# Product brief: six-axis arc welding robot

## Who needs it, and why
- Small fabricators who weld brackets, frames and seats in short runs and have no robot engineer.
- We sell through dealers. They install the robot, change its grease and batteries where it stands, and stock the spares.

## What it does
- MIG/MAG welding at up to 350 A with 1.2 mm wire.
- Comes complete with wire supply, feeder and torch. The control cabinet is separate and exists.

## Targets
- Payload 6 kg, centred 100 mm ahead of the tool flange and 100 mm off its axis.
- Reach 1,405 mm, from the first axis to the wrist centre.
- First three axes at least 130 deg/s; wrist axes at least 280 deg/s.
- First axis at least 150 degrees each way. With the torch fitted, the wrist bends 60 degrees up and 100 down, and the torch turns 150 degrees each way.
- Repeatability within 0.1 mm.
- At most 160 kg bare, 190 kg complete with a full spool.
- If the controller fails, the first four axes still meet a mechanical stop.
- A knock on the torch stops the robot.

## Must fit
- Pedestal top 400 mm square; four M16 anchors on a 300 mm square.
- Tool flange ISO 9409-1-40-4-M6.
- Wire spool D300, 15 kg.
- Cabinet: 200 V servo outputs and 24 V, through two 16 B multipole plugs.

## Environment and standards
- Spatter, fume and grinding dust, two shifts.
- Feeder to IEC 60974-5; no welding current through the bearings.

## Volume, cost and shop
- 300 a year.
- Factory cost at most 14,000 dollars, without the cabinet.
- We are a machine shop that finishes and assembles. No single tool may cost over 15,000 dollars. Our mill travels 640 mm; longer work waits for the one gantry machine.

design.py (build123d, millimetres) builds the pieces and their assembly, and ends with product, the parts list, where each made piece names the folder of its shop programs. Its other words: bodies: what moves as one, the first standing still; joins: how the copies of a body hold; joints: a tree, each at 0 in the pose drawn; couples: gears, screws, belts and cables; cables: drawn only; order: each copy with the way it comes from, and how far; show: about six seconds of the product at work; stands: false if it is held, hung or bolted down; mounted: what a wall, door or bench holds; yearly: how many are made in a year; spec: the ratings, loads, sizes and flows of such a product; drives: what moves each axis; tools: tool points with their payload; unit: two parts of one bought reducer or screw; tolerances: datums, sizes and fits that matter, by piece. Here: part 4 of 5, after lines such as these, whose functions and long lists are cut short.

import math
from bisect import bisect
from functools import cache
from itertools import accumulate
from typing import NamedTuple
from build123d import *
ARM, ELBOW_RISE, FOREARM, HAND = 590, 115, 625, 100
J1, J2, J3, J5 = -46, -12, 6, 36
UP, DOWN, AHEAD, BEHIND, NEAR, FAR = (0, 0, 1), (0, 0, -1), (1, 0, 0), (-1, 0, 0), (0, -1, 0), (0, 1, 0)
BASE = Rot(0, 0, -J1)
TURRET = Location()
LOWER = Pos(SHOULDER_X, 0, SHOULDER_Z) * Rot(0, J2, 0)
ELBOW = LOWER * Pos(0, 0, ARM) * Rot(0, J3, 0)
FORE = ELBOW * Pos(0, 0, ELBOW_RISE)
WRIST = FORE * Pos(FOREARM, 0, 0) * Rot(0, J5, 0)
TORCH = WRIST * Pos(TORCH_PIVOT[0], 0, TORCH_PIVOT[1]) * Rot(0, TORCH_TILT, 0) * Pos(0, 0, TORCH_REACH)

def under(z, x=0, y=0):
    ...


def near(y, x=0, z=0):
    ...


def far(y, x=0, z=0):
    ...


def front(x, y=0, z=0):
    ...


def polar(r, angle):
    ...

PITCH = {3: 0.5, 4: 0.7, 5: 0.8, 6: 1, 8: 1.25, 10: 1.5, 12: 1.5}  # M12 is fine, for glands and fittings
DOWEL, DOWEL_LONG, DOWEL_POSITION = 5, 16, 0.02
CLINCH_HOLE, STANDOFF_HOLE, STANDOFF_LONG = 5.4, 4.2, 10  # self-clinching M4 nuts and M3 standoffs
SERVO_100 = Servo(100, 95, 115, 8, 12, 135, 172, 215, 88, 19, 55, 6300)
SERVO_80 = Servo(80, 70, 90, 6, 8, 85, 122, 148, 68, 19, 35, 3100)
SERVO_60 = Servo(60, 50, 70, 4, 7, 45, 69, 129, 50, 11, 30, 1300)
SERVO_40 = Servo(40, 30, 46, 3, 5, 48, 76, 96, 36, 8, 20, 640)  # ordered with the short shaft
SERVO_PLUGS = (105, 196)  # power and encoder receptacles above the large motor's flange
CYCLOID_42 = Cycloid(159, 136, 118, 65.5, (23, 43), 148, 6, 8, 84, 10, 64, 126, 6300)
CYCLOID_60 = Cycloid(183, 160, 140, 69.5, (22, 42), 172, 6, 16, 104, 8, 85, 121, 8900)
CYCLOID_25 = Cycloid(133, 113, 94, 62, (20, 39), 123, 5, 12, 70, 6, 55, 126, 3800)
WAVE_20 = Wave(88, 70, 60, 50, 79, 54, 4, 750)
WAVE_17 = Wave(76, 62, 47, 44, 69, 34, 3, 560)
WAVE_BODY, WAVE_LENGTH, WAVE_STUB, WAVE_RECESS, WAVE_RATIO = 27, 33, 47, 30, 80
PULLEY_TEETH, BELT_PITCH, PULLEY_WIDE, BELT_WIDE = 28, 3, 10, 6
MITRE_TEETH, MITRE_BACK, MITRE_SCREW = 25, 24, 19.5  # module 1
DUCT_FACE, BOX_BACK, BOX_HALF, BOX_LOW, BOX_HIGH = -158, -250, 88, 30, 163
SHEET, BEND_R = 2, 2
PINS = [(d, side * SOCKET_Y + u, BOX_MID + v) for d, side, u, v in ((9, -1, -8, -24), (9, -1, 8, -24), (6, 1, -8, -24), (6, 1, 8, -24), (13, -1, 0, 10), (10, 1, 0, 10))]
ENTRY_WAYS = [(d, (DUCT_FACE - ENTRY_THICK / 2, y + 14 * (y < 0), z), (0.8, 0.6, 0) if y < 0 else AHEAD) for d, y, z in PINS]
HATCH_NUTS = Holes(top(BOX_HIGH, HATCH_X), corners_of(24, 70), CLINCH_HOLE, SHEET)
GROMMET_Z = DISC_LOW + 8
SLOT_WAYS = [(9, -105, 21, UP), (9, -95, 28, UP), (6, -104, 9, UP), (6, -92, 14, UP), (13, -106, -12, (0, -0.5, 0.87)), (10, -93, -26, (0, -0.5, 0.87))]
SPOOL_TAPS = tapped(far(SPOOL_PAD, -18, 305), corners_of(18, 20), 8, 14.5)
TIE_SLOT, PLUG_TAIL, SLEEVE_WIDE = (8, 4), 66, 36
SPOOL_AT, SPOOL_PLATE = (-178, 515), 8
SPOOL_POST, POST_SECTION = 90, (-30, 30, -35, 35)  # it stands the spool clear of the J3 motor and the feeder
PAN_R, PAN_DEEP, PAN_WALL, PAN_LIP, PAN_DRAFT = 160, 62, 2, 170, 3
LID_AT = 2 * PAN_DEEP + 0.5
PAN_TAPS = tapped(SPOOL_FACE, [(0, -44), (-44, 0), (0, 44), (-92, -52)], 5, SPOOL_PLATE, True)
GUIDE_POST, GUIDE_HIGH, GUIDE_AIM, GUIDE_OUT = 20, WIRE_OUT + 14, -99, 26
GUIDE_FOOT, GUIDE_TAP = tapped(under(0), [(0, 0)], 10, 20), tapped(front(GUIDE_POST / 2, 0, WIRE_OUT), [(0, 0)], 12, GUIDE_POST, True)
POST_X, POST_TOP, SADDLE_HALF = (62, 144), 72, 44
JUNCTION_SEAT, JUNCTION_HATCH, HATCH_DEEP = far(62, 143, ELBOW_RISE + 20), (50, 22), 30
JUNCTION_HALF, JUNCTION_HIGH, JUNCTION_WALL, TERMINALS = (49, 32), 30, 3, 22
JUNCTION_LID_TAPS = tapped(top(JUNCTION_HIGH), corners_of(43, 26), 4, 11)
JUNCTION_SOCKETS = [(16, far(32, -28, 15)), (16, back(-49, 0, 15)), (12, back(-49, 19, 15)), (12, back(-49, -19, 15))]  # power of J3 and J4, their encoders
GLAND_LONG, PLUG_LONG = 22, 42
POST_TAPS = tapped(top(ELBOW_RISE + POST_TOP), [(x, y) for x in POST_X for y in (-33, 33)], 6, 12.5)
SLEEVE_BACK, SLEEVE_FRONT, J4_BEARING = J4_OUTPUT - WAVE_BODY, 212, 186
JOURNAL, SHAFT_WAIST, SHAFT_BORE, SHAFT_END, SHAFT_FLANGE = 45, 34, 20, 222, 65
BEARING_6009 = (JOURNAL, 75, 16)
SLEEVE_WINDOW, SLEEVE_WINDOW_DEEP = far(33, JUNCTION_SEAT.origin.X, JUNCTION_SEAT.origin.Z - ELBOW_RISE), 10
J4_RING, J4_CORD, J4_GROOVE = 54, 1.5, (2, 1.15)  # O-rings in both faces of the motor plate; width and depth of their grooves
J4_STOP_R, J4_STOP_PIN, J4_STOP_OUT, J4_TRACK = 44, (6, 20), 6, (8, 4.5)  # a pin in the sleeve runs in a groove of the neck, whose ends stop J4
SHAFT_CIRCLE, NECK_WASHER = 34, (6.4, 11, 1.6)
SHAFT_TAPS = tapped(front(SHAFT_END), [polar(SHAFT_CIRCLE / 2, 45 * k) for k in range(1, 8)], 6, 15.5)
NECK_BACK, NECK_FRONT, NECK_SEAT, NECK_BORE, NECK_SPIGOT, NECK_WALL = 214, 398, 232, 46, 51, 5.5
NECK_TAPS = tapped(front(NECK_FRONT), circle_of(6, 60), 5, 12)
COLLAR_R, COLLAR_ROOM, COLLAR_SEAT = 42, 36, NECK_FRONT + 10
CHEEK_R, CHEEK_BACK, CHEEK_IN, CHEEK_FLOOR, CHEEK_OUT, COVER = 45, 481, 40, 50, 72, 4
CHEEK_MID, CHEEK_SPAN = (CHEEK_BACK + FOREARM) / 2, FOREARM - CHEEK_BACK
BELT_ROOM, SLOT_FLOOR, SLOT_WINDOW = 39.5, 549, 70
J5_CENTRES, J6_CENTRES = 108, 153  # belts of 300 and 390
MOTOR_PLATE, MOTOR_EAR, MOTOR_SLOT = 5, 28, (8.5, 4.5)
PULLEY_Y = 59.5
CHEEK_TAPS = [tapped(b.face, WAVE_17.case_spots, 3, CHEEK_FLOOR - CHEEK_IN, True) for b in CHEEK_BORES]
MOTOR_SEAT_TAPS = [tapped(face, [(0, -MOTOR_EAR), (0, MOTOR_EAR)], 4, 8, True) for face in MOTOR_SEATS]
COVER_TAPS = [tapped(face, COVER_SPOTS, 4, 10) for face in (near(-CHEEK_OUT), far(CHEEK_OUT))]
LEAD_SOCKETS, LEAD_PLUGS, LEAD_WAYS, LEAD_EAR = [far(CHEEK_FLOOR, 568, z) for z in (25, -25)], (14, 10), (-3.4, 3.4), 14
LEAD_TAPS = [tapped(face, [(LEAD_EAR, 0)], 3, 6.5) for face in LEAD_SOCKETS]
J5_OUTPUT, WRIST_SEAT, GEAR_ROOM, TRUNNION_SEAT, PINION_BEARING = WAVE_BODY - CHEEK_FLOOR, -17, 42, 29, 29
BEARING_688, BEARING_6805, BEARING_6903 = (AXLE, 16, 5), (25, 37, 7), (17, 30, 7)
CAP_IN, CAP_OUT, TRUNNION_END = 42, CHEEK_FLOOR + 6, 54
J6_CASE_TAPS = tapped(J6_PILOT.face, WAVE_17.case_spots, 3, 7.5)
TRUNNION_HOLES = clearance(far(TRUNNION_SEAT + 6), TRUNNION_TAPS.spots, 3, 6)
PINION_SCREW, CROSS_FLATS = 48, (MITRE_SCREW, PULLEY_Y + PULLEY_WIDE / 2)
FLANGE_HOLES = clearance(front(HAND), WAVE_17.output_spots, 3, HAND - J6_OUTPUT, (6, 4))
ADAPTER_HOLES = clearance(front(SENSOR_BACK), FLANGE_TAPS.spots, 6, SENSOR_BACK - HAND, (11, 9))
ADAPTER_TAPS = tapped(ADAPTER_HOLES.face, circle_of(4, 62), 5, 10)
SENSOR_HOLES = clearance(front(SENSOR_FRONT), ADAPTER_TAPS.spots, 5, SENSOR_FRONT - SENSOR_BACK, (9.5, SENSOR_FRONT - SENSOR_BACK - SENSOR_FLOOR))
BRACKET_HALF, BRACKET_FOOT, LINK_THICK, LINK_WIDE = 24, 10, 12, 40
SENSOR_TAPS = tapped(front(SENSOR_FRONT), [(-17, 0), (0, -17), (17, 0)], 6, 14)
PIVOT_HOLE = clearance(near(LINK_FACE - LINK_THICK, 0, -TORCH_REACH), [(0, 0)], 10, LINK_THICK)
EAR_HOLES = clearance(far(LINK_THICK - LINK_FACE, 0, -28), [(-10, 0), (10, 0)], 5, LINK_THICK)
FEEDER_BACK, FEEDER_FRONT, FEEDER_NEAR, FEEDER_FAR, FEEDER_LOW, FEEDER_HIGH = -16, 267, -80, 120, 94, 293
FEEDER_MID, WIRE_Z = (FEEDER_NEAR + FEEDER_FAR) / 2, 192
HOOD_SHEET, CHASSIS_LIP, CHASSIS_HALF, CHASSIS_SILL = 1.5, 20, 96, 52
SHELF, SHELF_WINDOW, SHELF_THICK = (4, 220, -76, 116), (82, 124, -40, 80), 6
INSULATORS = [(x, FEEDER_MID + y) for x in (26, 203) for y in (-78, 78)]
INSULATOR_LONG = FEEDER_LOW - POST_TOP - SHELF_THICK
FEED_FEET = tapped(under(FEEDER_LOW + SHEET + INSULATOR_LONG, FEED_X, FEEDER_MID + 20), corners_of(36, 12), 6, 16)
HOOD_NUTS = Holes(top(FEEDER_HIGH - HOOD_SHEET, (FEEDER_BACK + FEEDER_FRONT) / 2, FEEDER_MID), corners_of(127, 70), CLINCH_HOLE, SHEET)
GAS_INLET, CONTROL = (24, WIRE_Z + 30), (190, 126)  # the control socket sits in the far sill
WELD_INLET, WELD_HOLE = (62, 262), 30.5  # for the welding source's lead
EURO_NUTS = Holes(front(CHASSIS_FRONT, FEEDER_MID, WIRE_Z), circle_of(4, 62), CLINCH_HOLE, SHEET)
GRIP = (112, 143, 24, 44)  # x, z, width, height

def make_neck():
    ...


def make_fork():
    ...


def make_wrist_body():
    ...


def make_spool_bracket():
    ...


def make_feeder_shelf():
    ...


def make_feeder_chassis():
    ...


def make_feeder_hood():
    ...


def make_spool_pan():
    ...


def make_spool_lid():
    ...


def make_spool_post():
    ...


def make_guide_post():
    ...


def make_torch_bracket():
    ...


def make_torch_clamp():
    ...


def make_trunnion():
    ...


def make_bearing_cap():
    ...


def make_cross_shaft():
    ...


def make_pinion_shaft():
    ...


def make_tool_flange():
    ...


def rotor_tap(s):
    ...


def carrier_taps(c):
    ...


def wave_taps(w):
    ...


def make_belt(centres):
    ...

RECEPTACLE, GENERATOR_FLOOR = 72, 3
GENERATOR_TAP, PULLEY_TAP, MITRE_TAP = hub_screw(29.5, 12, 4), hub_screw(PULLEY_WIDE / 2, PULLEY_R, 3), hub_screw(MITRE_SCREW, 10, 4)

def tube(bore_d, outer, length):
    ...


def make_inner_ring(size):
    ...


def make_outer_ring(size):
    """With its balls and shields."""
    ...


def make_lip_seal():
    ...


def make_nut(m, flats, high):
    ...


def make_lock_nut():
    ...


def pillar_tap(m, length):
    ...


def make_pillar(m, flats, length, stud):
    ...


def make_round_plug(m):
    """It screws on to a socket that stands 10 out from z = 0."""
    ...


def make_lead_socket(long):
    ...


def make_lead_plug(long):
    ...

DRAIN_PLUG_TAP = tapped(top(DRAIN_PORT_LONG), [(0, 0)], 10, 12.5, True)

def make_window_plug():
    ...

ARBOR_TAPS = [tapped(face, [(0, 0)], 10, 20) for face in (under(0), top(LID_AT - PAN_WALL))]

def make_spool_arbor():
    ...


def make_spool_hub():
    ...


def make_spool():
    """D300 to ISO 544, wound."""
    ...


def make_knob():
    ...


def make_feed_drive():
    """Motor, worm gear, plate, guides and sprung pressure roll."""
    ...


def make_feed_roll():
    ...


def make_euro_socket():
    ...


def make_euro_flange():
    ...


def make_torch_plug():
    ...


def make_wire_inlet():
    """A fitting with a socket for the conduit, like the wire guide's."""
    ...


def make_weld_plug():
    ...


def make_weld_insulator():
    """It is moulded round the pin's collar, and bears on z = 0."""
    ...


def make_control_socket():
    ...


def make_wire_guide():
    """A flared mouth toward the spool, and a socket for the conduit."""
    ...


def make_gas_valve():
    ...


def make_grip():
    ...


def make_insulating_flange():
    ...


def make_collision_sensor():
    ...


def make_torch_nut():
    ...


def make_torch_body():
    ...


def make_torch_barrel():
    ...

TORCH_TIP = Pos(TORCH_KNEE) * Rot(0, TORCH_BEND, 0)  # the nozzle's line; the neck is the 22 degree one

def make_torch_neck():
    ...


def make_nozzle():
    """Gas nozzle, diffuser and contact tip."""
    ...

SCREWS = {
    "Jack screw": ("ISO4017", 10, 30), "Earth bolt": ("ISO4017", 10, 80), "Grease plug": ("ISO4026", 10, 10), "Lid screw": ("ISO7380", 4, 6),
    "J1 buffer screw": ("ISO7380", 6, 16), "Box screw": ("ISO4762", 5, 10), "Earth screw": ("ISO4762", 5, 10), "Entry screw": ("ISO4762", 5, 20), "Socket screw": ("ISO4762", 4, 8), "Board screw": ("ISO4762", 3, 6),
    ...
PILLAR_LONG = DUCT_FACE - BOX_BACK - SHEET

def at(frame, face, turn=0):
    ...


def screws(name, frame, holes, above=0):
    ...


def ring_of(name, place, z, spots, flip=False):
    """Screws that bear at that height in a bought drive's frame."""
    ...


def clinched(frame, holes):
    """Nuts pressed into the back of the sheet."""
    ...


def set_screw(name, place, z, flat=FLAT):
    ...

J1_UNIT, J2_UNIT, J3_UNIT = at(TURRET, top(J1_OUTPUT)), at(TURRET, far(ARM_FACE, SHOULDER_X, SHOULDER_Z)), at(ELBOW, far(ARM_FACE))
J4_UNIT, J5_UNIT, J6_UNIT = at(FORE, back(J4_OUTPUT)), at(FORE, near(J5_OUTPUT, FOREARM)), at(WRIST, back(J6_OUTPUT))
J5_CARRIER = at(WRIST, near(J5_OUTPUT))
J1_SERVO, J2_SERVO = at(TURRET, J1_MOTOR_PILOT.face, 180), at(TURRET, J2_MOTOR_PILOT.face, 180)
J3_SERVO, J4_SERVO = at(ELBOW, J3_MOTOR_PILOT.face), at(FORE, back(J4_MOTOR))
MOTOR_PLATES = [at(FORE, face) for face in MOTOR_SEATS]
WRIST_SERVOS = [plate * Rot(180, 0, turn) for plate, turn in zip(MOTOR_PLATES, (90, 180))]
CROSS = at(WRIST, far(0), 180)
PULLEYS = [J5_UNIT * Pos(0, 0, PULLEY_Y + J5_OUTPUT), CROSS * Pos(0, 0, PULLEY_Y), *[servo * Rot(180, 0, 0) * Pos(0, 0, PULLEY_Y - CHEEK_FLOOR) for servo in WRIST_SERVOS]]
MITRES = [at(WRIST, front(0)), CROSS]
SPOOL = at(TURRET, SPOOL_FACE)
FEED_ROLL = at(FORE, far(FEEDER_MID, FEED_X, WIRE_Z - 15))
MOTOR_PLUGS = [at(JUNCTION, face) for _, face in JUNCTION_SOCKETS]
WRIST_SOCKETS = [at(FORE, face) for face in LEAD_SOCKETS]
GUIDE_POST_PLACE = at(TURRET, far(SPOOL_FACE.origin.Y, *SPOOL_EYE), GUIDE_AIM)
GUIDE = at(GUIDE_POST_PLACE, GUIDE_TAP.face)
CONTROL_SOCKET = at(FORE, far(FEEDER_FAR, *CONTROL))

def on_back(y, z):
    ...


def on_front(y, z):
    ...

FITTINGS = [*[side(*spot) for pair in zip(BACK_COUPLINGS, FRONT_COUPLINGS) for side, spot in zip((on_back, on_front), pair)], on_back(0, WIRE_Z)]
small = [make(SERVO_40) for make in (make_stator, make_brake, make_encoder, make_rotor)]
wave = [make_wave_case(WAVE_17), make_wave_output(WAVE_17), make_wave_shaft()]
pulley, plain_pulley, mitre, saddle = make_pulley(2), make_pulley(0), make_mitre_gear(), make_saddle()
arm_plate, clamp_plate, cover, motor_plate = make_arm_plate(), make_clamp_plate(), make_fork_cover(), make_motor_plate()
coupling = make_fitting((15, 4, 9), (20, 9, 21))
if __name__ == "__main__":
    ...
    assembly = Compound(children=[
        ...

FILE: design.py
        at(FORE, front(J4_BEARING)) * make_outer_ring(BEARING_6009),  # J4 bearing outer-1
        at(FORE, front(SLEEVE_FRONT - 8)) * make_lip_seal(),  # Lip seal-1

        FORE * make_neck(),  # Neck-1
        *[FORE * seat * tube(*NECK_WASHER) for seat in SHAFT_TAPS.seats(NECK_SEAT - SHAFT_END)],  # Neck washer
        *screws("Neck screw", FORE, SHAFT_TAPS, NECK_SEAT - SHAFT_END + NECK_WASHER[2]),  # Neck screw
        FORE * make_fork(),  # Fork-1
        *screws("Fork screw", FORE, NECK_TAPS, COLLAR_SEAT - NECK_FRONT),  # Fork screw
        at(FORE, front(SLOT_FLOOR)) * make_window_plug(),  # Window plug-1
        *[place * motor_plate for place in MOTOR_PLATES],  # Motor plate
        *[s for taps in MOTOR_SEAT_TAPS for s in screws("Motor plate screw", FORE, taps, MOTOR_PLATE)],  # Motor plate screw
        *[place * small[0] for place in WRIST_SERVOS],  # Wrist stator
        *[place * small[1] for place in WRIST_SERVOS],  # Wrist brake
        *[place * small[2] for place in WRIST_SERVOS],  # Wrist encoder
        *[place * small[3] for place in WRIST_SERVOS],  # Wrist rotor
        *[s for place in WRIST_SERVOS for s in ring_of("Wrist motor screw", place, SERVO_40.flange, SERVO_40.spots)],  # Wrist motor screw
        *[place * plain_pulley for place in PULLEYS[:2]],  # Driven pulley
        *[place * pulley for place in PULLEYS[2:]],  # Pulley
        *[set_screw("Pulley screw", place, PULLEY_WIDE / 2) for place in PULLEYS],  # Pulley screw
        at(FORE, near(-PULLEY_Y - PULLEY_WIDE / 2, FOREARM - J5_CENTRES / 2)) * make_belt(J5_CENTRES),  # J5 belt-1
        at(FORE, far(PULLEY_Y + PULLEY_WIDE / 2, FOREARM - J6_CENTRES / 2)) * make_belt(J6_CENTRES),  # J6 belt-1
        WRIST_SOCKETS[0] * make_lead_socket(LEAD_PLUGS[0]),  # Wrist power socket-1
        WRIST_SOCKETS[1] * make_lead_socket(LEAD_PLUGS[1]),  # Wrist signal socket-1
        *[s for taps in LEAD_TAPS for s in screws("Lead socket screw", FORE, taps, 3)],  # Lead socket screw
        *[WRIST_SOCKETS[0] * Pos(0, v) * make_lead_plug(LEAD_PLUGS[0]) for v in LEAD_WAYS],  # Wrist power plug
        *[WRIST_SOCKETS[1] * Pos(0, v) * make_lead_plug(LEAD_PLUGS[1]) for v in LEAD_WAYS],  # Wrist signal plug
        *[at(FORE, taps.face) * Pos(CHEEK_MID, 0) * cover for taps in COVER_TAPS],  # Fork cover
        *[s for taps in COVER_TAPS for s in screws("Cover screw", FORE, taps, COVER)],  # Cover screw

        *[place * wave[0] for place in (J5_UNIT, J6_UNIT)],  # Wrist reducer case
        *[place * wave[1] for place in (J5_CARRIER, J6_UNIT)],  # Wrist flexspline
        *[place * wave[2] for place in (J5_UNIT, J6_UNIT)],  # Wrist wave generator
        *[s for taps in CHEEK_TAPS for s in screws("Cheek screw", FORE, taps, CAP_OUT - CHEEK_FLOOR)],  # Cheek screw
        WRIST * make_wrist_body(),  # Wrist body-1
        *ring_of("Wrist screw", J5_CARRIER, J5_OUTPUT - WRIST_SEAT, WAVE_17.output_spots, True),  # Wrist screw
        *screws("Wrist screw", WRIST, J6_CASE_TAPS, WAVE_LENGTH - WAVE_BODY),  # Wrist screw
        *screws("Wrist screw", WRIST, FLANGE_HOLES),  # Wrist screw
        *screws("Wrist screw", WRIST, TRUNNION_HOLES),  # Wrist screw
        WRIST * make_trunnion(),  # Trunnion-1
        FORE * Pos(FOREARM, 0) * make_bearing_cap(),  # Bearing cap-1
        at(WRIST, far(CAP_IN)) * make_inner_ring(BEARING_6805),  # Cheek bearing inner-1
        at(WRIST, far(CAP_IN)) * make_outer_ring(BEARING_6805),  # Cheek bearing outer-1
        CROSS * make_cross_shaft(),  # Cross shaft-1
        *[CROSS * Pos(0, 0, y) * make_inner_ring(BEARING_688) for y in (MITRE_BACK, TRUNNION_END - BEARING_688[2])],  # Cross bearing inner
        *[CROSS * Pos(0, 0, y) * make_outer_ring(BEARING_688) for y in (MITRE_BACK, TRUNNION_END - BEARING_688[2])],  # Cross bearing outer
        *[place * mitre for place in MITRES],  # Mitre gear
        *[set_screw("Hub screw", place, MITRE_SCREW) for place in MITRES],  # Hub screw
        WRIST * make_pinion_shaft(),  # Pinion shaft-1
        set_screw("Hub screw", MITRES[0], PINION_SCREW),  # Hub screw-4
        at(WRIST, front(PINION_BEARING)) * make_inner_ring(BEARING_6903),  # Pinion bearing inner-1
        at(WRIST, front(PINION_BEARING)) * make_outer_ring(BEARING_6903),  # Pinion bearing outer-1
        WRIST * make_tool_flange(),  # Tool flange-1

        WRIST * make_insulating_flange(),  # Insulating flange-1
        *screws("Adapter screw", WRIST, ADAPTER_HOLES),  # Adapter screw
        WRIST * make_collision_sensor(),  # Collision sensor-1
        *screws("Sensor screw", WRIST, SENSOR_HOLES),  # Sensor screw
        WRIST * make_torch_bracket(),  # Torch bracket-1
        *screws("Bracket screw", WRIST, SENSOR_TAPS, BRACKET_FOOT),  # Bracket screw
        TORCH * make_torch_clamp(),  # Torch clamp-1
        at(TORCH, PIVOT_HOLE.face) * tube(10.5, 20, 2),  # Pivot washer-1
        *screws("Pivot screw", TORCH, PIVOT_HOLE, 2),  # Pivot screw
        *screws("Clamp screw", TORCH, EAR_HOLES),  # Clamp screw
        TORCH * make_torch_nut(),  # Torch nut-1
        TORCH * make_torch_body(),  # Torch body-1
        TORCH * make_torch_barrel(),  # Torch barrel-1
        TORCH * make_torch_neck(),  # Torch neck-1

        TORCH * TORCH_TIP * make_nozzle(),  # Nozzle-1

        at(TURRET, SPOOL_TAPS.face) * make_spool_post(),  # Spool post-1
        TURRET * make_spool_bracket(),  # Spool bracket-1
        *screws("Spool bracket screw", TURRET, SPOOL_TAPS, SPOOL_POST + SPOOL_PLATE),  # Spool bracket screw
        SPOOL * make_spool_pan(),  # Spool pan-1
        *screws("Pan screw", TURRET, PAN_TAPS, PAN_WALL),  # Pan screw
        SPOOL * make_spool_arbor(),  # Spool arbor-1
        *screws("Arbor screw", SPOOL, ARBOR_TAPS[0], SPOOL_PLATE),  # Arbor screw
        SPOOL * make_spool_hub(),  # Spool hub-1
        SPOOL * make_spool(),  # Wire spool-1
        SPOOL * Pos(0, 0, 112) * tube(48, 72, 7),  # Hub nut-1
        at(SPOOL, under(LID_AT)) * make_spool_lid(),  # Spool lid-1
        SPOOL * Pos(0, 0, LID_AT) * make_knob(),  # Lid knob-1
        GUIDE_POST_PLACE * make_guide_post(),  # Guide post-1
        *screws("Guide post screw", GUIDE_POST_PLACE, GUIDE_FOOT, SPOOL_PLATE),  # Guide post screw
        GUIDE * make_wire_guide(),  # Wire guide-1

        FORE * Pos(0, 0, POST_TOP) * make_feeder_shelf(),  # Feeder shelf-1
        *screws("Shelf screw", ELBOW, POST_TAPS, SHELF_THICK),  # Shelf screw
        *[FORE * Pos(x, y, POST_TOP + SHELF_THICK) * make_pillar(6, 19, INSULATOR_LONG, 14) for x, y in INSULATORS],  # Insulator
        *[at(FORE, under(POST_TOP, x, y)) * make_lock_nut() for x, y in INSULATORS],  # Insulator nut
        FORE * make_feeder_chassis(),  # Feeder chassis-1
        *[nut for holes in (EURO_NUTS, HOOD_NUTS) for nut in clinched(FORE, holes)],  # Clinch nut
        *clinched(BASE, HATCH_NUTS),  # Clinch nut
        *ring_of("Chassis screw", FORE, FEEDER_LOW + SHEET, INSULATORS),  # Chassis screw
        FORE * make_feed_drive(),  # Feed drive-1
        FEED_ROLL * make_feed_roll(),  # Feed roll-1
        *[FORE * seat * make_pillar(6, 19, INSULATOR_LONG, 14) for seat in FEED_FEET.seats()],  # Insulator
        *screws("Feed screw", FORE, FEED_FEET, INSULATOR_LONG + SHEET),  # Feed screw
        on_front(0, WIRE_Z) * make_euro_socket(),  # Euro socket-1
        on_front(0, WIRE_Z) * make_euro_flange(),  # Euro flange-1
        *screws("Euro screw", FORE, EURO_NUTS, 4),  # Euro screw
        on_front(0, WIRE_Z) * make_torch_plug(),  # Torch plug-1
        *[place * coupling for place in FITTINGS[:2]],  # Blue coupling
        *[place * coupling for place in FITTINGS[2:4]],  # Red coupling
        FITTINGS[4] * make_wire_inlet(),  # Wire inlet-1
        CONTROL_SOCKET * make_control_socket(),  # Control socket-1
        CONTROL_SOCKET * Pos(0, 0, -SHEET - 4) * make_nut(20, 24, 4),  # Control nut-1
        CONTROL_SOCKET * Pos(0, 0, 3) * make_round_plug(17),  # Control plug-1
        on_back(*GAS_INLET) * make_gas_valve(),  # Gas valve-1
        *[place * Pos(0, 0, -SHEET - 6) * make_nut(12, 18, 6) for place in FITTINGS],  # Fitting nut
        on_back(*GAS_INLET) * make_nut(12, 18, 6),  # Fitting nut-6
        on_back(*WELD_INLET) * make_weld_plug(),  # Weld plug-1
        on_back(*WELD_INLET) * make_weld_insulator(),  # Weld plug insulator-1
        on_back(*WELD_INLET) * Pos(0, 0, -SHEET - 8) * tube(30, 40, 8),  # Weld plug nut-1
        FORE * make_feeder_hood(),  # Feeder hood-1
        *screws("Hood screw", FORE, HOOD_NUTS, HOOD_SHEET),  # Hood screw
        at(FORE, near(FEEDER_NEAR, *GRIP[:2])) * make_grip(),  # Hood grip-1
    ])


# ================================================================ product
def spot(frame, *point):
    return [round(v, 3) for v in (frame * Pos(*point)).position]


def way(frame, *direction):
    return [round(v, 6) for v in ((frame * Pos(*direction)).position - frame.position).normalized()]


def one(*names):
    return [name if name[-1].isdigit() and "-" in name else name + "-1" for name in names]


def many(name, last, first=1):
    return [f"{name}-{k}" for k in range(first, last + 1)]


def made(material, finish):
    return {"material": material, "finish": finish}


def bought(name, finish, grams, material="steel", threads=()):
    return {"bought": name, "finish": finish, "material": material, "grams": round(grams, 1), **({"threads": list(threads)} if threads else {})}


def thread(male, d, pitch, start, end):
    return {"male": male, "d": d, "pitch": pitch, "from": list(start), "to": list(end)}


def servo(prefix, name, s, cap="black paint"):
    plugs = [[thread(True, 26, 1.5, (RECEPTACLE, 0, z), (RECEPTACLE - 12, 0, z))] if s == SERVO_100 else [] for z in SERVO_PLUGS]
    return {f"{prefix} stator": bought(name, "black paint", 0.55 * s.grams, threads=plugs[0]), f"{prefix} brake": bought(name, "black paint", 0.2 * s.grams),
            f"{prefix} encoder": bought(name, cap, 0.06 * s.grams, "aluminium", plugs[1]), f"{prefix} rotor": bought(name, "steel", 0.19 * s.grams, threads=rotor_tap(s).threads() if s != SERVO_40 else ())}


def cycloid(joint, size, c, gear):
    name = f"two-stage cycloidal reducer size {size}, {c.ratio}:1, with main bearings, lip seal and input gear"
    return {f"{joint} reducer case": bought(name, ORANGE, 0.38 * c.grams), f"{joint} carrier": bought(name, "steel", 0.62 * c.grams, threads=carrier_taps(c).threads()), f"{joint} input gear": bought(name, "steel", gear)}


def strain_wave(prefix, name, w, threads=()):
    return {f"{prefix} reducer case": bought(name, ORANGE, 0.55 * w.grams), f"{prefix} flexspline": bought(name, "steel", 0.32 * w.grams, threads=wave_taps(w).threads()),
            f"{prefix} wave generator": bought(name, "steel", 0.13 * w.grams, threads=threads)}


def round_plug(name, m, grams):
    return bought(name, "black plastic", grams, "PA6", [thread(False, m, 1, (0, 0, 2), (0, 0, 10))])


def pillar(name, m, length, stud, finish, grams, material):
    return bought(name, finish, grams, material, [thread(True, m, PITCH[m], (0, 0, 0), (0, 0, -stud)), *pillar_tap(m, length).threads()])


def dowelled(dowel, register, *fits):
    """A dowel's hole and the pilot beside it, held to each other."""
    return {"features": [*({"at": point, "position": DOWEL_POSITION} for point in (spot(dowel.seats()[0], 0, 0, -4), list(register))), *fits]}


def hinge(name, on, moves, frame, axis, limits=None, **more):
    return {"name": name, "type": "hinge", "on": on, "moves": moves, "at": spot(frame, 0, 0, 0), "axis": way(frame, *axis), **({"range": limits} if limits else {}), **more}


def put(copies, frame=None, direction=(0, 0, 1), travel=40):
    return {"put": copies, "from": way(frame, *direction), "travel": travel} if frame else {"put": copies}


def group(name, *steps):
    return {"group": name, "steps": list(steps)}


def motor_parts(prefix, k=1):
    return [f"{prefix} {part}-{k}" for part in ("stator", "brake", "encoder", "rotor")]


def main_motor(joint, prefix, k, place, screw):
    return group(f"{joint} motor", put(motor_parts(prefix, k)), put(one(f"{prefix} motor ring-{k}"), place, DOWN, 80), put(one(f"{joint} input gear"), place, DOWN, 60), put(one(f"Gear screw-{screw}"), place, DOWN, 130))


def main_reducer(joint, place):
    return group(f"{joint} reducer", put(one(f"{joint} reducer case", f"{joint} carrier")), put(one(f"{joint} pilot ring"), place, UP, 25), put(one(f"{joint} face ring"), place, DOWN, 10))


def wrist_motor(k):
    place = WRIST_SERVOS[k - 1]
    return group(f"J{k + 4} motor", put(motor_parts("Wrist", k)), put(one(f"Motor plate-{k}"), place, DOWN, 30), put(many("Wrist motor screw", 4 * k, 4 * k - 3), place, UP, 100),
                 put(one(f"Pulley-{k}"), place, DOWN, 20), put(one(f"Pulley screw-{k + 2}"), PULLEYS[k + 1], AHEAD, 20))


def wave_parts(k):
    return [f"Wrist {part}-{k}" for part in ("reducer case", "flexspline", "wave generator")]


def rings(name, k=1):
    return [f"{name} bearing {ring}-{k}" for ring in ("inner", "outer")]


def cable(d, finish, *runs):
    """Each run: a body, its frame, and points (x, y, z), or with a direction (x, y, z, dx, dy, dz)."""
    points = [(name, frame, p) for name, frame, *row in runs for p in row]
    places = [Vector(spot(frame, *p[:3])) for _, frame, p in points]
    ways = [((b - a).normalized()) for a, b in zip(places, places[1:])]
    ways = [way(frame, *p[3:]) if p[3:] else [round(v, 4) for v in (a + b).normalized()] for (_, frame, p), a, b in zip(points, ways[:1] + ways, ways + ways[-1:])]
    return {"d": d, "finish": finish, "through": [[name, list(place), w] for (name, _, _), place, w in zip(points, places, ways)]}


ORANGE, BLACK, GREY = "#f07d22 paint", "black paint", "#a9acad plastic"
IRON, CAST_ALU, ALU = "ductile iron", "aluminium A356", "aluminium 6061-T6"
SHEET_STEEL, MILD, STRONG, C45 = "steel DC01", "mild steel S235", "structural steel S355", "steel C45"
MADE = {
    "Base": made(IRON, BLACK), "Turret": made(IRON, ORANGE), "Lower arm": made(IRON, ORANGE),
    "Elbow": made(CAST_ALU, ORANGE), "Neck": made(CAST_ALU, ORANGE), "Fork": made(CAST_ALU, ORANGE), "Wrist body": made(CAST_ALU, ORANGE),
    "Connector box": made(SHEET_STEEL, BLACK), "Box lid": made(SHEET_STEEL, BLACK), "Battery board": made("FR4", "green plastic"), "Stop dog": made(C45, "blackened steel"), "Harness bracket": made(STRONG, "zinc steel"),
    "Arm plate": made(ALU, "#eeeeea paint"), "Elbow plate": made(ALU, "#eeeeea paint"), "Clamp plate": made(MILD, "zinc steel"),
    "J4 sleeve": made(ALU, ORANGE), "J4 motor plate": made(ALU, "aluminium"), "J4 shaft": made(C45, "blackened steel"),
    "Fork cover": made(ALU, ORANGE), "Motor plate": made(ALU, "aluminium"), "Bearing cap": made(ALU, "aluminium"), "Trunnion": made(C45, "blackened steel"),
    "Cross shaft": made(C45, "blackened steel"), "Pinion shaft": made(C45, "blackened steel"), "Tool flange": made(C45, "nickel"),
    "Torch bracket": made(ALU, "aluminium"), "Torch clamp": made(ALU, "aluminium"),
    "Spool post": made(ALU, BLACK), "Guide post": made(ALU, BLACK), "Spool bracket": made(STRONG, BLACK), "Spool pan": made("ABS", "#2b2b26 plastic"), "Spool lid": made("ABS", "#2b2b26 plastic"),
    "Feeder shelf": made(ALU, "#38383a paint"), "Feeder chassis": made(STRONG, BLACK), "Feeder hood": made(SHEET_STEEL, BLACK),
}
POWER_HAN = "Han 16 B multipole connector, male insert Han K 6/36 (6 x 40 A, 36 x 10 A), coding pin and latched hood"
SIGNAL_HAN = "Han 16 B multipole connector, female insert Han 40 D (40 x 10 A), coding pin and latched hood"
TORCH_NAME, EURO_NAME = "robot MIG torch 350 A, air-cooled, with keyed barrel, neck and nozzle", "Euro torch socket 350 A in its insulating flange"
WRIST_POWER, WRIST_SIGNAL = "keyed latching connector block, 2 x 6 poles, 5 A 250 V, with plugs", "keyed latching connector block, 2 x 7 poles, screened, with plugs"
HUB_NAME, FEED_NAME = "spool hub for D300 spools, with friction brake", "wire feed gear motor 24 V 80 W, insulated from its drive plate and rolls"
WELD_NAME = "insulated panel plug for welding cable, EN 60974-12 size 35-50, 400 A"
PAINTED_OVER = ("J2 carrier screw", "J3 carrier screw", "Cover screw")
FITTING_THREAD = [thread(True, 12, 1.5, (0, 0, 0), (0, 0, -12))]
PLUG_THREAD = [thread(False, 26, 1.5, (RECEPTACLE - 10, 0, 0), (RECEPTACLE, 0, 0))]
BOUGHT = {
    **servo("Large", "AC servo motor 2 kW 200 V, 6.4 N m, 5000 rpm at most, with 24 V brake, 17-bit absolute encoder, thermal protector and oil seal", SERVO_100),
    **servo("J3", "AC servo motor 750 W 200 V, 2.4 N m, 5000 rpm at most, with 24 V brake, 17-bit absolute encoder, thermal protector and oil seal", SERVO_80),
    **servo("J4", "AC servo motor 200 W 200 V, 0.64 N m, 6000 rpm at most, with 24 V brake, 17-bit absolute encoder, thermal protector and oil seal", SERVO_60, "aluminium"),
    **servo("Wrist", "AC servo motor 100 W 200 V, 0.32 N m, 6000 rpm at most, with 24 V brake, 17-bit absolute encoder and thermal protector", SERVO_40),
    **cycloid("J1", 42, CYCLOID_42, 680), **cycloid("J2", 60, CYCLOID_60, 580), **cycloid("J3", 25, CYCLOID_25, 460),
    **strain_wave("J4", "strain wave reducer size 20, 80:1, greased for life, with crossed roller bearing and output seal", WAVE_20, GENERATOR_TAP.threads()),
    **strain_wave("Wrist", "strain wave reducer size 17, 80:1, sealed, with crossed roller bearing and input shaft", WAVE_17),
    **{name: {"bought": f"ORING {d}x2"} for name, d in (("J1 face ring", CYCLOID_42.ring), ("J1 pilot ring", 130), ("J2 face ring", CYCLOID_60.ring), ("J2 pilot ring", 154), ("J3 face ring", CYCLOID_25.ring), ("J3 pilot ring", 107), ("Large motor ring", 90), ("J3 motor ring", 65))},
    "J4 plate ring": {"bought": f"ORING {J4_RING}x{J4_CORD}"}, "Dowel": {"bought": f"ISO2338 {DOWEL}x{DOWEL_LONG}"}, "J4 stop pin": bought("hardened dowel pin ISO 8734, {} m6 x {}".format(*J4_STOP_PIN), "steel", 4.4),
    **{f"{name} bearing {ring}": {"bought": f"BEARING {size}"} for name, size in (("Cheek", 6805), ("Cross", 688), ("Pinion", 6903)) for ring in ("inner", "outer")},
    **{f"J4 bearing {ring}": bought("ball bearing 6009-2RS C3, 45 x 75 x 16", "steel", grams) for ring, grams in (("inner", 80), ("outer", 165))},
    **{name: {"bought": f"{kind} M{m}x{length}", **({"finish": ORANGE} if name in PAINTED_OVER else {})} for name, (kind, m, length) in SCREWS.items()},
    "Lip seal": bought("radial shaft lip seal 45 x 75 x 7", "black rubber", 26, "rubber NBR"),
    "Pulley": bought("timing pulley HTD 3M, 28 teeth, bore 8, flanged", "aluminium", 13, "aluminium", PULLEY_TAP.threads()),
    "Driven pulley": bought("timing pulley HTD 3M, 28 teeth, bore 8, without flanges", "aluminium", 12, "aluminium", PULLEY_TAP.threads()),
    "J5 belt": bought("toothed belt HTD 300-3M-6", "black rubber", 5, "rubber CR"), "J6 belt": bought("toothed belt HTD 390-3M-6", "black rubber", 6, "rubber CR"),
    "Mitre gear": bought("hardened mitre bevel gear, module 1, 25 teeth, bore 8", "steel", 30, threads=MITRE_TAP.threads()),
    "J1 buffer": bought("polyurethane saddle buffer 50 x 25 x 42, 95 Shore A, with steel sleeve", "black plastic", 40, "TPU"),
    "J2 buffer": bought("polyurethane saddle buffer 44 x 26 x 22, 95 Shore A, with steel sleeve", "black plastic", 15, "TPU"),
    "J3 buffer": bought("polyurethane saddle buffer 30 x 26 x 22, 95 Shore A, with steel sleeve", "black plastic", 12, "TPU"),
    "Drain fitting": bought("hose nipple M10, for 10 mm hose", "brass", 14, "brass", [thread(True, 10, 1.5, (0, 0, 0), (0, 0, -10))]),
    "Drain port": bought("screw-in hose nipple M12 x 1.5 with M10 port", "blackened steel", 32, threads=[thread(True, 12, 1.5, (0, 0, 0), (0, 0, -8)), *DRAIN_PLUG_TAP.threads()]),
    "Junction box": bought("die-cast terminal box 98 x 64 with terminal strip, three cable glands and four keyed round sockets", BLACK, 260, "aluminium",
                           JUNCTION_LID_TAPS.threads() + [thread(True, m, 1, face.origin, face.offset(10).origin) for m, face in JUNCTION_SOCKETS]),
    "Junction lid": bought("gasketed lid for terminal box 98 x 64", BLACK, 50, "aluminium"),
    "Motor lead plug": round_plug("keyed round plug M16, motor and brake, 6 poles, 14 A 250 V", 16, 30), "Encoder lead plug": round_plug("keyed round plug M12, encoder, 8 poles, screened", 12, 18),
    "Wrist power socket": bought(WRIST_POWER, "white plastic", 4, "PA6"), "Wrist power plug": bought(WRIST_POWER, "white plastic", 1.5, "PA6"),
    "Wrist signal socket": bought(WRIST_SIGNAL, "black plastic", 4, "PA6"), "Wrist signal plug": bought(WRIST_SIGNAL, "black plastic", 1.2, "PA6"),
    "Shaft grommet": bought("split oblong grommet with strain relief, 48 x 12, for two flat cables", "black rubber", 2, "rubber NBR"),
    "Neck washer": bought("hardened washer ISO 7092 M6, 300 HV", "blackened steel", 0.8),
    "Cable grommet": bought("split cable grommet with strain relief, 40 x 96, six ways", "black rubber", 45, "rubber EPDM"),
    "Cable entry": bought("split cable entry frame with strain-relief grommets, six ways", "black plastic", 120, "PA6"), "Cable tie": bought("cable tie 4.8 x 200", "black plastic", 1.2, "PA6"),
    "Window plug": bought("blanking grommet 70", "black rubber", 15, "rubber EPDM"),
    "Box pillar": pillar("hexagon spacer M5 x 90, male-female", 5, PILLAR_LONG, 8, "zinc steel", 38, "steel"),
    "Board pillar": {"bought": f"STANDOFF M3x{STANDOFF_LONG}"}, "Clinch nut": {"bought": "CLINCH M4"},
    "Insulator": pillar("insulating standoff M6 x 16, male-female", 6, INSULATOR_LONG, 14, "#5a2f22 plastic", 14, "bakelite"),
    "Earth lug": bought("crimp ring lug DIN 46234, M5, 2.5 to 6 mm2", "nickel", 1.6, "copper"), "Earth lock washer": bought("serrated lock washer DIN 6798 A5.3", "zinc steel", 0.3),
    "Earth stud": {"bought": "STUD M5x10"}, "Stud nut": {"bought": "ISO4032 M5"}, "Earth nut": {"bought": "ISO4032 M10"}, "Insulator nut": {"bought": "ISO7040 M6"}, "Fitting nut": {"bought": "ISO4035 M12x1.5"}, "Pivot washer": {"bought": "ISO7089 M10"}, "Jack nut": {"bought": "ISO4035 M10"},
    "Power socket": bought(POWER_HAN, "#b9b8b0 paint", 260, "aluminium"), "Power hood": bought(POWER_HAN, "#b9b8b0 paint", 300, "aluminium"),
    "Socket": bought(SIGNAL_HAN, "#b9b8b0 paint", 260, "aluminium"), "Plug hood": bought(SIGNAL_HAN, "#b9b8b0 paint", 300, "aluminium"),
    "Power plug": bought("angled round plug MS3108 20-22, 3 x 46 A for the motor, 3 x 13 A for earth and brake", "#3d4028 paint", 130, "aluminium", PLUG_THREAD),
    "Encoder plug": bought("angled round plug MS3108, encoder", "#3d4028 paint", 100, "aluminium", PLUG_THREAD),
    "Saddle": bought("saddle clamp for 26 mm conduit", "blackened steel", 11),
    "Insulating flange": bought("insulating adapter flange for ISO 9409-1-40-4-M6, with threaded inserts", GREY, 95, "PA6-GF30", ADAPTER_TAPS.threads()),
    "Collision sensor": bought("torch collision sensor with spring seat and 24 V break contact", "aluminium", 540, "aluminium", SENSOR_TAPS.threads()),
    "Torch nut": bought(TORCH_NAME, "chrome", 220, "brass"), "Torch body": bought(TORCH_NAME, "black plastic", 260, "PA6-GF30"), "Torch barrel": bought(TORCH_NAME, "chrome", 240, "brass"),
    "Torch neck": bought(TORCH_NAME, "chrome", 170, "copper"), "Nozzle": bought(TORCH_NAME, "nickel", 100, "copper"),
    "Spool arbor": bought(HUB_NAME, "zinc steel", 330, threads=[t for taps in ARBOR_TAPS for t in taps.threads()]),
    "Spool hub": bought(HUB_NAME, "black plastic", 190, "PA6", [thread(True, 48, 2, (0, 0, 119), (0, 0, 112))]),
    "Hub nut": bought("spool hub nut M48 x 2", "black plastic", 20, "PA6", [thread(False, 48, 2, (0, 0, 0), (0, 0, 7))]),
    "Wire spool": bought("welding wire 1.2 mm, 15 kg on a D300 spool", "copper", 15700),
    "Lid knob": bought("star knob M10 x 16", "black plastic", 40, "PA6", [thread(True, 10, 1.5, (0, 0, 0), (0, 0, -16))]),
    "Feed drive": bought(FEED_NAME, "aluminium", 2300, "aluminium", FEED_FEET.threads()), "Feed roll": bought(FEED_NAME, "steel", 190),
    "Euro socket": bought(EURO_NAME, "brass", 210, "brass", [thread(True, 36, 2, (0, 0, 18), (0, 0, 7))]), "Euro flange": bought(EURO_NAME, "black plastic", 40, "PA6-GF30"),
    "Torch plug": bought("Euro torch plug 350 A with bend guard", "black plastic", 420, "PA6", [thread(False, 36, 2, (0, 0, 7), (0, 0, 18))]),
    "Blue coupling": bought("bulkhead quick coupling DN5, coolant supply", "#3c4aa8 plastic", 45, "brass", FITTING_THREAD),
    "Red coupling": bought("bulkhead quick coupling DN5, coolant return", "#b0202c plastic", 45, "brass", FITTING_THREAD),
    "Wire inlet": bought("insulating inlet guide M12 with ceramic liner, for a 10 mm conduit", "black plastic", 9, "PA6-GF30", FITTING_THREAD),
    "Wire guide": bought("insulating lead-off guide M12 with ceramic liner, for a 10 mm conduit", "black plastic", 8, "PA6-GF30", [thread(True, 12, 1.5, (0, 0, 0), (0, 0, -GUIDE_POST))]),
    "Control socket": bought("keyed round panel socket M17, 7 poles and earth, 14 A", "black plastic", 35, "brass", [thread(True, 20, 1.5, (0, 0, 0), (0, 0, -12)), thread(True, 17, 1, (0, 0, 13), (0, 0, 3))]),
    "Control nut": bought("lock nut M20 x 1.5", "nickel", 6, "brass", [thread(False, 20, 1.5, (0, 0, 0), (0, 0, 4))]), "Control plug": round_plug("keyed round plug M17, 7 poles and earth, 14 A", 17, 35),
    "Weld plug": bought(WELD_NAME, "brass", 80, "brass"), "Weld plug insulator": bought(WELD_NAME, "black plastic", 20, "PA6", [thread(True, 30, 1.5, (0, 0, 0), (0, 0, -18))]), "Weld plug nut": bought(WELD_NAME, "black plastic", 6, "PA6", [thread(False, 30, 1.5, (0, 0, 0), (0, 0, 8))]),
    "Gas valve": bought("gas solenoid valve 24 V 5 W with hose nipple", "brass", 170, "brass", [thread(True, 12, 1.5, (0, 0, 14), (0, 0, -SHEET))]),
    "Hood grip": bought("snap-in flush pull 24 x 44", "#3a3a36 plastic", 6, "PA6"),
}

BODIES = {
    "base": one("Base", "J1 carrier"),
    "turret": one("Turret", "J1 reducer case", "J1 pilot ring", "J2 reducer case", "J2 pilot ring", "Stop dog", "Cable grommet", "Harness bracket", "Grease plug-2", "Grease plug-3", "Spool post", "Spool bracket", "Spool pan", "Spool lid", "Spool arbor", "Arbor screw", "Lid knob",
                  "Guide post", "Guide post screw", "Wire guide")
    + [c for name in ("Large stator", "Large brake", "Large encoder", "Large motor ring", "Power plug", "Encoder plug", "Dog screw", "Harness screw") for c in many(name, 2)]
    + many("Large case screw", 32) + many("Large motor screw", 8) + many("Spool bracket screw", 4) + many("Pan screw", 4),
    "J1 rotor": one("Large rotor-1", "J1 input gear", "Gear screw-1"),
    "J2 rotor": one("Large rotor-2", "J2 input gear", "Gear screw-2"),
    "spool": one("Spool hub", "Wire spool", "Hub nut"),
    "lower arm": one("Lower arm", "J2 carrier", "J3 carrier", "J2 face ring", "J3 face ring", "Grease plug-4", "Grease plug-5", "J2 buffer") + many("Buffer screw", 3) + [c for name in ("J3 buffer", "Arm plate", "Clamp plate", "Saddle") for c in many(name, 2)]
    + many("J2 carrier screw", 16) + many("J3 carrier screw", 12) + many("Arm plate screw", 4) + many("Saddle screw", 4),
    "elbow": one("Elbow", "J3 reducer case", "J3 pilot ring", "J3 motor ring", "Junction box", "Junction lid", "Dowel-1", "J4 stop pin", "Grease plug-6", "Elbow plate", "Harness bracket-2", "Cable tie", "Harness screw-3", "Harness screw-4", "J4 sleeve", "J4 motor plate", "J4 reducer case", "J4 bearing outer", "Lip seal",
                 "Feeder shelf", "Feeder chassis", "Feeder hood", "Hood grip", "Feed drive", "Euro socket", "Euro flange", "Torch plug", "Wire inlet", "Control socket", "Control nut", "Control plug", "Gas valve",
                 "Weld plug", "Weld plug insulator", "Weld plug nut") + motor_parts("J3")[:3] + motor_parts("J4")[:3]
    + [c for name in ("Elbow plate screw", "Motor lead plug", "Encoder lead plug", "J4 plate ring", "Blue coupling", "Red coupling") for c in many(name, 2)]
    + [c for name in ("J3 motor screw", "J4 motor screw", "Shelf screw", "Insulator nut", "Chassis screw", "Feed screw", "Euro screw", "Hood screw") for c in many(name, 4)]
    + many("J3 case screw", 16) + many("Sleeve screw", 8) + many("J4 case screw", 8) + many("Insulator", 8) + many("Junction screw", 6) + many("Fitting nut", 6) + many("Clinch nut", 16, 9) + many("Shaft grommet", 3, 2),
    "J3 rotor": one("J3 rotor", "J3 input gear", "Gear screw-3"),
    "J4 rotor": one("J4 rotor", "J4 wave generator", "Hub screw-1", "Generator screw"),
    "feed roll": one("Feed roll"),
    "forearm": one("J4 flexspline", "J4 shaft", "J4 bearing inner", "Neck", "Fork", "Window plug", "J5 belt", "J6 belt", "Wrist reducer case-1", "Bearing cap", "Cheek bearing outer",
                   "Shaft grommet", "Dowel-2", "Dowel-3", "Wrist power socket", "Wrist signal socket")
    + [c for name in ("Wrist power plug", "Wrist signal plug", "Lead socket screw", "Motor plate", "Wrist stator", "Wrist brake", "Wrist encoder", "Fork cover") for c in many(name, 2)]
    + many("J4 shaft screw", 8) + many("Neck screw", 7) + many("Neck washer", 7) + many("Fork screw", 6) + many("Motor plate screw", 4) + many("Wrist motor screw", 8) + many("Cover screw", 12) + many("Cheek screw", 16),
    "J5 rotor": one("Wrist rotor-1", "Pulley-1", "Pulley screw-3"),
    "J6 rotor": one("Wrist rotor-2", "Pulley-2", "Pulley screw-4"),
    "J5 input": one("Wrist wave generator-1", "Driven pulley-1", "Pulley screw-1"),
    "wrist": one("Wrist body", "Wrist flexspline-1", "Wrist reducer case-2", "Trunnion", "Cheek bearing inner", "Pinion bearing outer") + many("Cross bearing outer", 2) + many("Wrist screw", 16) + many("Wrist screw", 30, 25),
    "cross shaft": one("Cross shaft", "Driven pulley-2", "Pulley screw-2", "Mitre gear-2", "Hub screw-3") + many("Cross bearing inner", 2),
    "J6 input": one("Wrist wave generator-2", "Pinion shaft", "Mitre gear-1", "Hub screw-2", "Hub screw-4", "Pinion bearing inner"),
    "flange": one("Wrist flexspline-2", "Tool flange", "Insulating flange", "Collision sensor", "Dowel-4", "Torch bracket", "Torch clamp", "Pivot washer", "Pivot screw", "Torch nut", "Torch body", "Torch barrel", "Torch neck", "Nozzle")
    + many("Wrist screw", 24, 17) + many("Adapter screw", 4) + many("Sensor screw", 4) + many("Bracket screw", 3) + many("Clamp screw", 2),
}

ORDER = [
    group("connector box", put(one("Connector box")), put(many("Clinch nut", 8), BASE, AHEAD, 100), {"put": many("Clinch nut", 20, 17), "path": [spot(BASE, 0, 0, -10), spot(BASE, 100, 0, 0)]}, put(one("Earth stud"), BASE, BEHIND, 30),
          put(one("Earth lock washer-2"), BASE, AHEAD, 100), put(one("Earth lug-2"), BASE, AHEAD, 100), put(one("Stud nut"), BASE, AHEAD, 100),
          put(one("Power socket", "Socket"), BASE, BEHIND, 30), put(many("Socket screw", 8), BASE, BEHIND, 50)),
    group("battery lid", put(one("Box lid")), put(many("Board pillar", 4), BASE, UP, 15), put(one("Battery board"), BASE, DOWN, 15), put(many("Board screw", 4), BASE, DOWN, 30)),
    main_reducer("J1", J1_UNIT), main_reducer("J2", J2_UNIT), main_reducer("J3", J3_UNIT),
    main_motor("J1", "Large", 1, J1_SERVO, 1), main_motor("J2", "Large", 2, J2_SERVO, 2), main_motor("J3", "J3", 1, J3_SERVO, 3), wrist_motor(1), wrist_motor(2),
    group("turret", put(one("Turret")), put(["@J1 reducer"], TURRET, DOWN), put(many("Large case screw", 16), TURRET, DOWN, 60),
          put(["@J2 reducer"], TURRET, NEAR, 70), put(many("Large case screw", 32, 17), TURRET, NEAR, 70),
          put(one("Cable grommet"), TURRET, DOWN, 20), put(one("Harness bracket"), TURRET, UP, 30), put(many("Harness screw", 2), TURRET, UP, 80)),
    group("earth bolt", put(one("Earth bolt")), put(one("Earth nut"), BASE, DOWN, 35)),
    *[group(f"jack {k}", put([f"Jack screw-{k}"]), put([f"Jack nut-{k}"], BASE, DOWN, 30)) for k in (1, 2, 3)],
    group("pedestal", put(one("Base")), put(one("J1 buffer"), BASE, UP, 50), put(one("J1 buffer screw"), BASE, UP, 30), *[put([f"@jack {k}"], BASE, UP, 30) for k in (1, 2, 3)], put(["@earth bolt"], BASE, UP, 30),
          put(["@turret"], BASE, UP, 60), put(many("J1 carrier screw", 8), BASE, DOWN, 190), put(one("Drain fitting"), BASE, DOWN, 170),
          put(one("Drain port"), BASE, NEAR, 30), put(one("Grease plug-1"), BASE, NEAR, 20)),
    group("J4 motor", put(motor_parts("J4")), put(one("J4 wave generator"), FORE, AHEAD, 25), put(one("Generator screw"), FORE, AHEAD, 15), put(one("Hub screw-1"), FORE, FAR, 30)),
    group("J4 plate", put(one("J4 motor plate")), put(one("J4 plate ring-1"), FORE, BEHIND, 10), put(one("J4 plate ring-2"), FORE, AHEAD, 10)),
    # The two flat cables are wound on the shaft before the sleeve goes over it, and their outer ends are tucked into its window. In the elbow they are drawn out, and the split grommets are closed round them.
    group("J4 cartridge", put(one("J4 reducer case", "J4 flexspline")), put(one("J4 shaft"), FORE, AHEAD, 20), put(many("J4 shaft screw", 8), FORE, AHEAD, 130), put(one("Shaft grommet"), FORE, UP, 15),
          put(one("Dowel-2"), FORE, AHEAD, 15), put(one("J4 sleeve"), FORE, AHEAD, 150), put(one("J4 stop pin"), FORE, AHEAD, 25),
          put(["@J4 plate"], FORE, BEHIND, 15), put(many("J4 case screw", 8), FORE, BEHIND, 35), put(rings("J4"), FORE, AHEAD, 45), put(one("Lip seal"), FORE, AHEAD, 25),
          put(["@J4 motor"], FORE, BEHIND, 40), put(many("J4 motor screw", 4), FORE, BEHIND, 150)),
    group("elbow", put(one("Elbow")), put(["@J3 reducer"], ELBOW, NEAR, 45), put(many("J3 case screw", 16), ELBOW, NEAR, 60),
          put(one("Grease plug-6"), ELBOW, FAR, 20), put(["@J3 motor"], ELBOW, FAR, 160), put(many("J3 motor screw", 4), ELBOW, FAR, 170),
          put(one("Dowel-1"), FORE, AHEAD, 15), put(["@J4 cartridge"], FORE, AHEAD, 270), put(many("Sleeve screw", 8), FORE, AHEAD, 45),
          put(one("Shaft grommet-2"), ELBOW, FAR, 40), put(one("Junction box"), ELBOW, FAR, 20), put(many("Junction screw", 2), ELBOW, FAR, 45),
          put(one("Shaft grommet-3"), ELBOW, FAR, 40), put(one("Junction lid"), ELBOW, FAR, 15), put(many("Junction screw", 6, 3), ELBOW, FAR, 20),
          put(one("Motor lead plug-1"), ELBOW, DOWN, 12), put(one("Motor lead plug-2") + many("Encoder lead plug", 2), ELBOW, BEHIND, 12),
          put(one("Elbow plate"), ELBOW, NEAR, 30), put(many("Elbow plate screw", 2), ELBOW, NEAR, 30)),
    group("pinion", put(one("Pinion shaft")), put(rings("Pinion"), WRIST, BEHIND, 30), put(one("Mitre gear-1"), WRIST, BEHIND, 20), put(one("Hub screw-2"), WRIST, FAR, 40)),
    group("J6 drive", put(wave_parts(2)), put(["@pinion"], WRIST, BEHIND, 20), put(one("Hub screw-4"), WRIST, FAR, 40)),
    group("cross shaft", put(one("Cross shaft")), put(rings("Cross", 2), CROSS, DOWN, 50)),
    group("trunnion", put(one("Trunnion")), put(["@cross shaft"], CROSS, UP, 50), put(rings("Cross", 1), CROSS, DOWN, 25),
          put(one("Mitre gear-2"), CROSS, DOWN, 20), put(one("Hub screw-3"), CROSS, AHEAD, 35)),
    group("bearing cap", put(one("Bearing cap")), put(rings("Cheek"), FORE, NEAR, 15)),
    group("feed drive", put(one("Feed drive", "Feed roll")), put(many("Insulator", 8, 5), FORE, DOWN, 20)),
    group("feeder", put(one("Feeder chassis")), put(many("Clinch nut", 12, 9), FORE, BEHIND, 10), put(many("Clinch nut", 16, 13), FORE, DOWN, 10),
          put(["@feed drive"], FORE, NEAR, 190), put(many("Feed screw", 4), FORE, DOWN, 20),
          put(one("Euro socket", "Euro flange"), FORE, AHEAD, 70), put(many("Euro screw", 4), FORE, AHEAD, 25),
          put(one("Blue coupling-1", "Red coupling-1", "Wire inlet"), FORE, BEHIND, 30), put(one("Control socket"), FORE, FAR, 30), put(one("Blue coupling-2", "Red coupling-2"), FORE, AHEAD, 30),
          put(one("Fitting nut-1", "Fitting nut-3", "Fitting nut-5"), FORE, AHEAD, 24), put(one("Control nut"), FORE, NEAR, 24), put(one("Fitting nut-2", "Fitting nut-4"), FORE, BEHIND, 24),
          put(one("Gas valve"), FORE, AHEAD, 52), put(one("Fitting nut-6"), FORE, BEHIND, 50), put(one("Weld plug", "Weld plug insulator"), FORE, BEHIND, 40), put(one("Weld plug nut"), FORE, AHEAD, 35)),

    put(["@pedestal"]), put(one("Stop dog"), TURRET, AHEAD), put(many("Dog screw", 2), TURRET, AHEAD),
    put(one("Grease plug-2"), TURRET, UP, 170), put(["@J1 motor"], TURRET, UP, 340), put(many("Large motor screw", 4), TURRET, UP, 240),
    put(one("Grease plug-3"), TURRET, FAR, 20), put(["@J2 motor"], TURRET, FAR, 190), put(many("Large motor screw", 8, 5), TURRET, FAR, 240),
    put(one("Power plug-1", "Encoder plug-1", "Power plug-2", "Encoder plug-2"), TURRET, BEHIND, 15),
    group("lower arm", put(one("Lower arm")), put(one("J2 buffer") + many("J3 buffer", 2), LOWER, FAR, 25), put(many("Buffer screw", 3), LOWER, FAR, 25)),
    put(["@lower arm"], LOWER, NEAR), put(many("J2 carrier screw", 16), LOWER, NEAR, 80),
    put(["@elbow"], LOWER, FAR), put(many("J3 carrier screw", 12), LOWER, NEAR, 80), put(many("Grease plug", 5, 4), LOWER, NEAR, 60),
    put(one("Neck"), FORE, AHEAD, 20), put(many("Neck washer", 7), FORE, AHEAD, 200), put(many("Neck screw", 7), FORE, AHEAD, 200), put(one("Dowel-3"), FORE, AHEAD, 15),
    put(one("Fork"), FORE, AHEAD, 15), put(many("Fork screw", 6), FORE, AHEAD, 290),
    put(["@J5 motor"], FORE, NEAR, 130), put(many("Motor plate screw", 2), FORE, NEAR, 35), put(["@J6 motor"], FORE, FAR, 130), put(many("Motor plate screw", 4, 3), FORE, FAR, 35),
    put(one("Window plug"), FORE, AHEAD, 140), put(one("Wrist body"), FORE, AHEAD, 100),
    put(wave_parts(1), FORE, NEAR, 60), put(many("Cheek screw", 8), FORE, NEAR), put(many("Wrist screw", 8), FORE, FAR, 110),
    put(["@J6 drive"], WRIST, AHEAD, 60), put(many("Wrist screw", 16, 9), WRIST, AHEAD, 50),
    put(["@trunnion"], FORE, FAR, 70), put(many("Wrist screw", 30, 25), FORE, FAR, 60), put(["@bearing cap"], FORE, FAR), put(many("Cheek screw", 16, 9), FORE, FAR),
    put(one("Driven pulley-1"), FORE, NEAR, 20), put(one("Driven pulley-2"), FORE, FAR, 20), put(one("Pulley screw-1"), PULLEYS[0], AHEAD, 14), put(one("Pulley screw-2"), PULLEYS[1], AHEAD, 14),
    {"put": one("J5 belt", "J6 belt"), "in_place": "wound"},  # endless belts: with the motor slid in, each is hooked on its pulley, slid on to the plain one, and tensioned
    put(one("Wrist power socket", "Wrist signal socket"), FORE, FAR, 30), put(many("Lead socket screw", 2), FORE, FAR, 30), put(many("Wrist power plug", 2) + many("Wrist signal plug", 2), FORE, FAR, 20),
    put(one("Fork cover-1"), FORE, NEAR, 15), put(many("Cover screw", 6), FORE, NEAR, 20), put(one("Fork cover-2"), FORE, FAR, 15), put(many("Cover screw", 12, 7), FORE, FAR, 20),
    put(one("Tool flange"), WRIST, AHEAD, 15), put(many("Wrist screw", 24, 17), WRIST, AHEAD, 25),

    put(many("Arm plate", 2) + many("Clamp plate", 2), LOWER, NEAR), put(many("Saddle", 2) + one("Harness bracket-2"), LOWER, NEAR), put(many("Arm plate screw", 4) + many("Saddle screw", 4) + many("Harness screw", 4, 3), LOWER, NEAR, 80),
    {"put": one("Cable tie"), "in_place": "tied"},
    put(one("Cable entry"), BASE, BEHIND, 20), put(many("Entry screw", 2), BASE, BEHIND, 30),
    put(one("Earth lock washer"), BASE, BEHIND, 10), put(one("Earth lug"), BASE, BEHIND, 10), put(one("Earth screw"), BASE, BEHIND, 20),
    put(many("Box pillar", 4), BASE, BEHIND, 20), put(["@connector box"], BASE, BEHIND, 100), put(many("Box screw", 4), BASE, BEHIND, 50), put(one("Power hood", "Plug hood"), BASE, BEHIND, 30),
    put(["@battery lid"], BASE, UP, 32), put(many("Lid screw", 4), BASE, UP, 15),

    group("spool holder", put(one("Spool bracket")), put(one("Spool pan"), SPOOL, UP, 15), put(many("Pan screw", 4), SPOOL, UP, 80), put(one("Spool arbor", "Spool hub"), SPOOL, UP, 70), put(one("Arbor screw"), SPOOL, DOWN, 35),
          put(one("Guide post"), SPOOL, UP, 15), put(one("Guide post screw"), SPOOL, DOWN, 35), put(one("Wire guide"), GUIDE, UP, 25)),
    put(one("Spool post"), SPOOL, UP, 15), put(["@spool holder"], SPOOL, UP, 15), put(many("Spool bracket screw", 4), SPOOL, UP, 120),
    put(one("Wire spool"), SPOOL, UP, 120), put(one("Hub nut"), SPOOL, UP, 20), put(one("Spool lid"), SPOOL, UP, 70), put(one("Lid knob"), SPOOL, UP, 25),
    group("shelf", put(one("Feeder shelf")), put(many("Insulator", 4), FORE, UP, 20), put(many("Insulator nut", 4), FORE, DOWN, 15)),
    put(["@shelf"], FORE, UP, 30), put(many("Shelf screw", 4), FORE, UP, 35), put(["@feeder"], FORE, UP, 30), put(many("Chassis screw", 4), FORE, UP, 215),
    put(one("Feeder hood"), FORE, UP, 210), put(many("Hood screw", 4), FORE, UP, 15), put(one("Hood grip"), FORE, NEAR, 20), put(one("Torch plug"), FORE, AHEAD, 20), put(one("Control plug"), FORE, FAR, 15),
    put(one("Insulating flange"), WRIST, AHEAD, 15), put(many("Adapter screw", 4), WRIST, AHEAD, 30), put(one("Collision sensor"), WRIST, AHEAD, 15), put(many("Sensor screw", 4), WRIST, AHEAD, 85), put(one("Torch bracket"), WRIST, AHEAD, 15), put(many("Bracket screw", 3), WRIST, AHEAD, 90),
    put(one("Dowel-4"), WRIST, NEAR, 15), put(one("Torch clamp"), WRIST, NEAR, 40), put(one("Pivot washer"), WRIST, NEAR, 15), put(one("Pivot screw"), WRIST, NEAR, 35),
    put(one("Torch nut", "Torch body", "Torch barrel"), TORCH, BEHIND, 90), put(many("Clamp screw", 2), TORCH, FAR, 35), put(one("Torch neck", "Nozzle"), TORCH, AHEAD, 20),
]


def round_pedestal(r, low, high, end):
    """The rolling loop that gives J1 its range: out along the drum's floor, up, and back under the turret."""
    turn, rise = LOOP_AT + J1 / 2, (high - low) / 2
    on = lambda angle, z, along, up=0: (*polar(r, angle), z, *polar(along, angle + 90), up)
    return [("base", BASE, on(125, low + 8, -1, -0.2), on(90, low, -1), on(50, low, -1), on(turn, low, -1), on(turn - math.degrees(rise / r), low + rise, 0, 1)),
            ("turret", TURRET, on(turn - J1, high, 1), on(90, high, 1), on(end, high, 1))]


def from_socket(k, r, low, high, end):
    """From the power or the signal socket, through the entry frame and the duct, into the loop."""
    (_, y, z), (_, place, along) = PINS[k], ENTRY_WAYS[k]
    return [("base", BASE, (BOX_BACK + 14, y, z, *AHEAD), (-207, y, z, *AHEAD), (*place, *along), (*polar(r + 22, 165), low + 38)), *round_pedestal(r, low, high, end)]


def in_slot(k):
    d, x, y, along = SLOT_WAYS[k]
    return x, y, GROMMET_Z, *along


def tail(plug, reach):
    return "turret", plug, (reach, 0, -PLUG_TAIL, *UP)


def clock_spring(x):
    """A flat cable, 2 x 20: from the junction box through the sleeve's grommet, three times round the J4 shaft, and through its grommet. It winds between radii of 18 and 34, which gives 1.1 turns of travel."""
    height = JUNCTION_SEAT.origin.Z - ELBOW_RISE
    coil = [(x, *polar(31.5 - 0.7 * k, angle := 60 + 66 * k), 0, *polar(1, angle + 92)) for k in range(17)]
    return [("elbow", FORE, (x, 75, height + TERMINALS, *DOWN), (x, 62, height, *NEAR), (x, SLEEVE_WINDOW.origin.Y, height, *NEAR), *coil[:9]),
            ("forearm", FORE, *coil[9:], (x, 6, 18.3, *NEAR), (x, -1, 11, *DOWN))]


def to_wrist(x, side):
    """Beyond the grommet its cores run in a round sleeve through shaft and neck, past the motors, to their socket."""
    return [("forearm", FORE, (x + 10, 0, 3.6 * side, *AHEAD), (NECK_SEAT, 0, 3.6 * side, *AHEAD), (NECK_FRONT, 0, 10 * side, *AHEAD), (462, 4, 29 * side), (510, 12, 30 * side), (529, 34, 22 * side),
             (539, 54, 19 * side), (558, 57, 25 * side, 1, -0.2, 0))]


def wrist_lead(k, slot, *points):
    """From a wrist motor, through a corner of the far cheek's window, to its plug."""
    return cable(3.5, LEAD_BLACK, ("forearm", FORE, *points), ("forearm", WRIST_SOCKETS[k], (-LEAD_PLUGS[k] / 2, LEAD_WAYS[slot], 14, *AHEAD)))


def plug_end(k):
    return "elbow", MOTOR_PLUGS[k], (0, 0, PLUG_LONG, *UP)
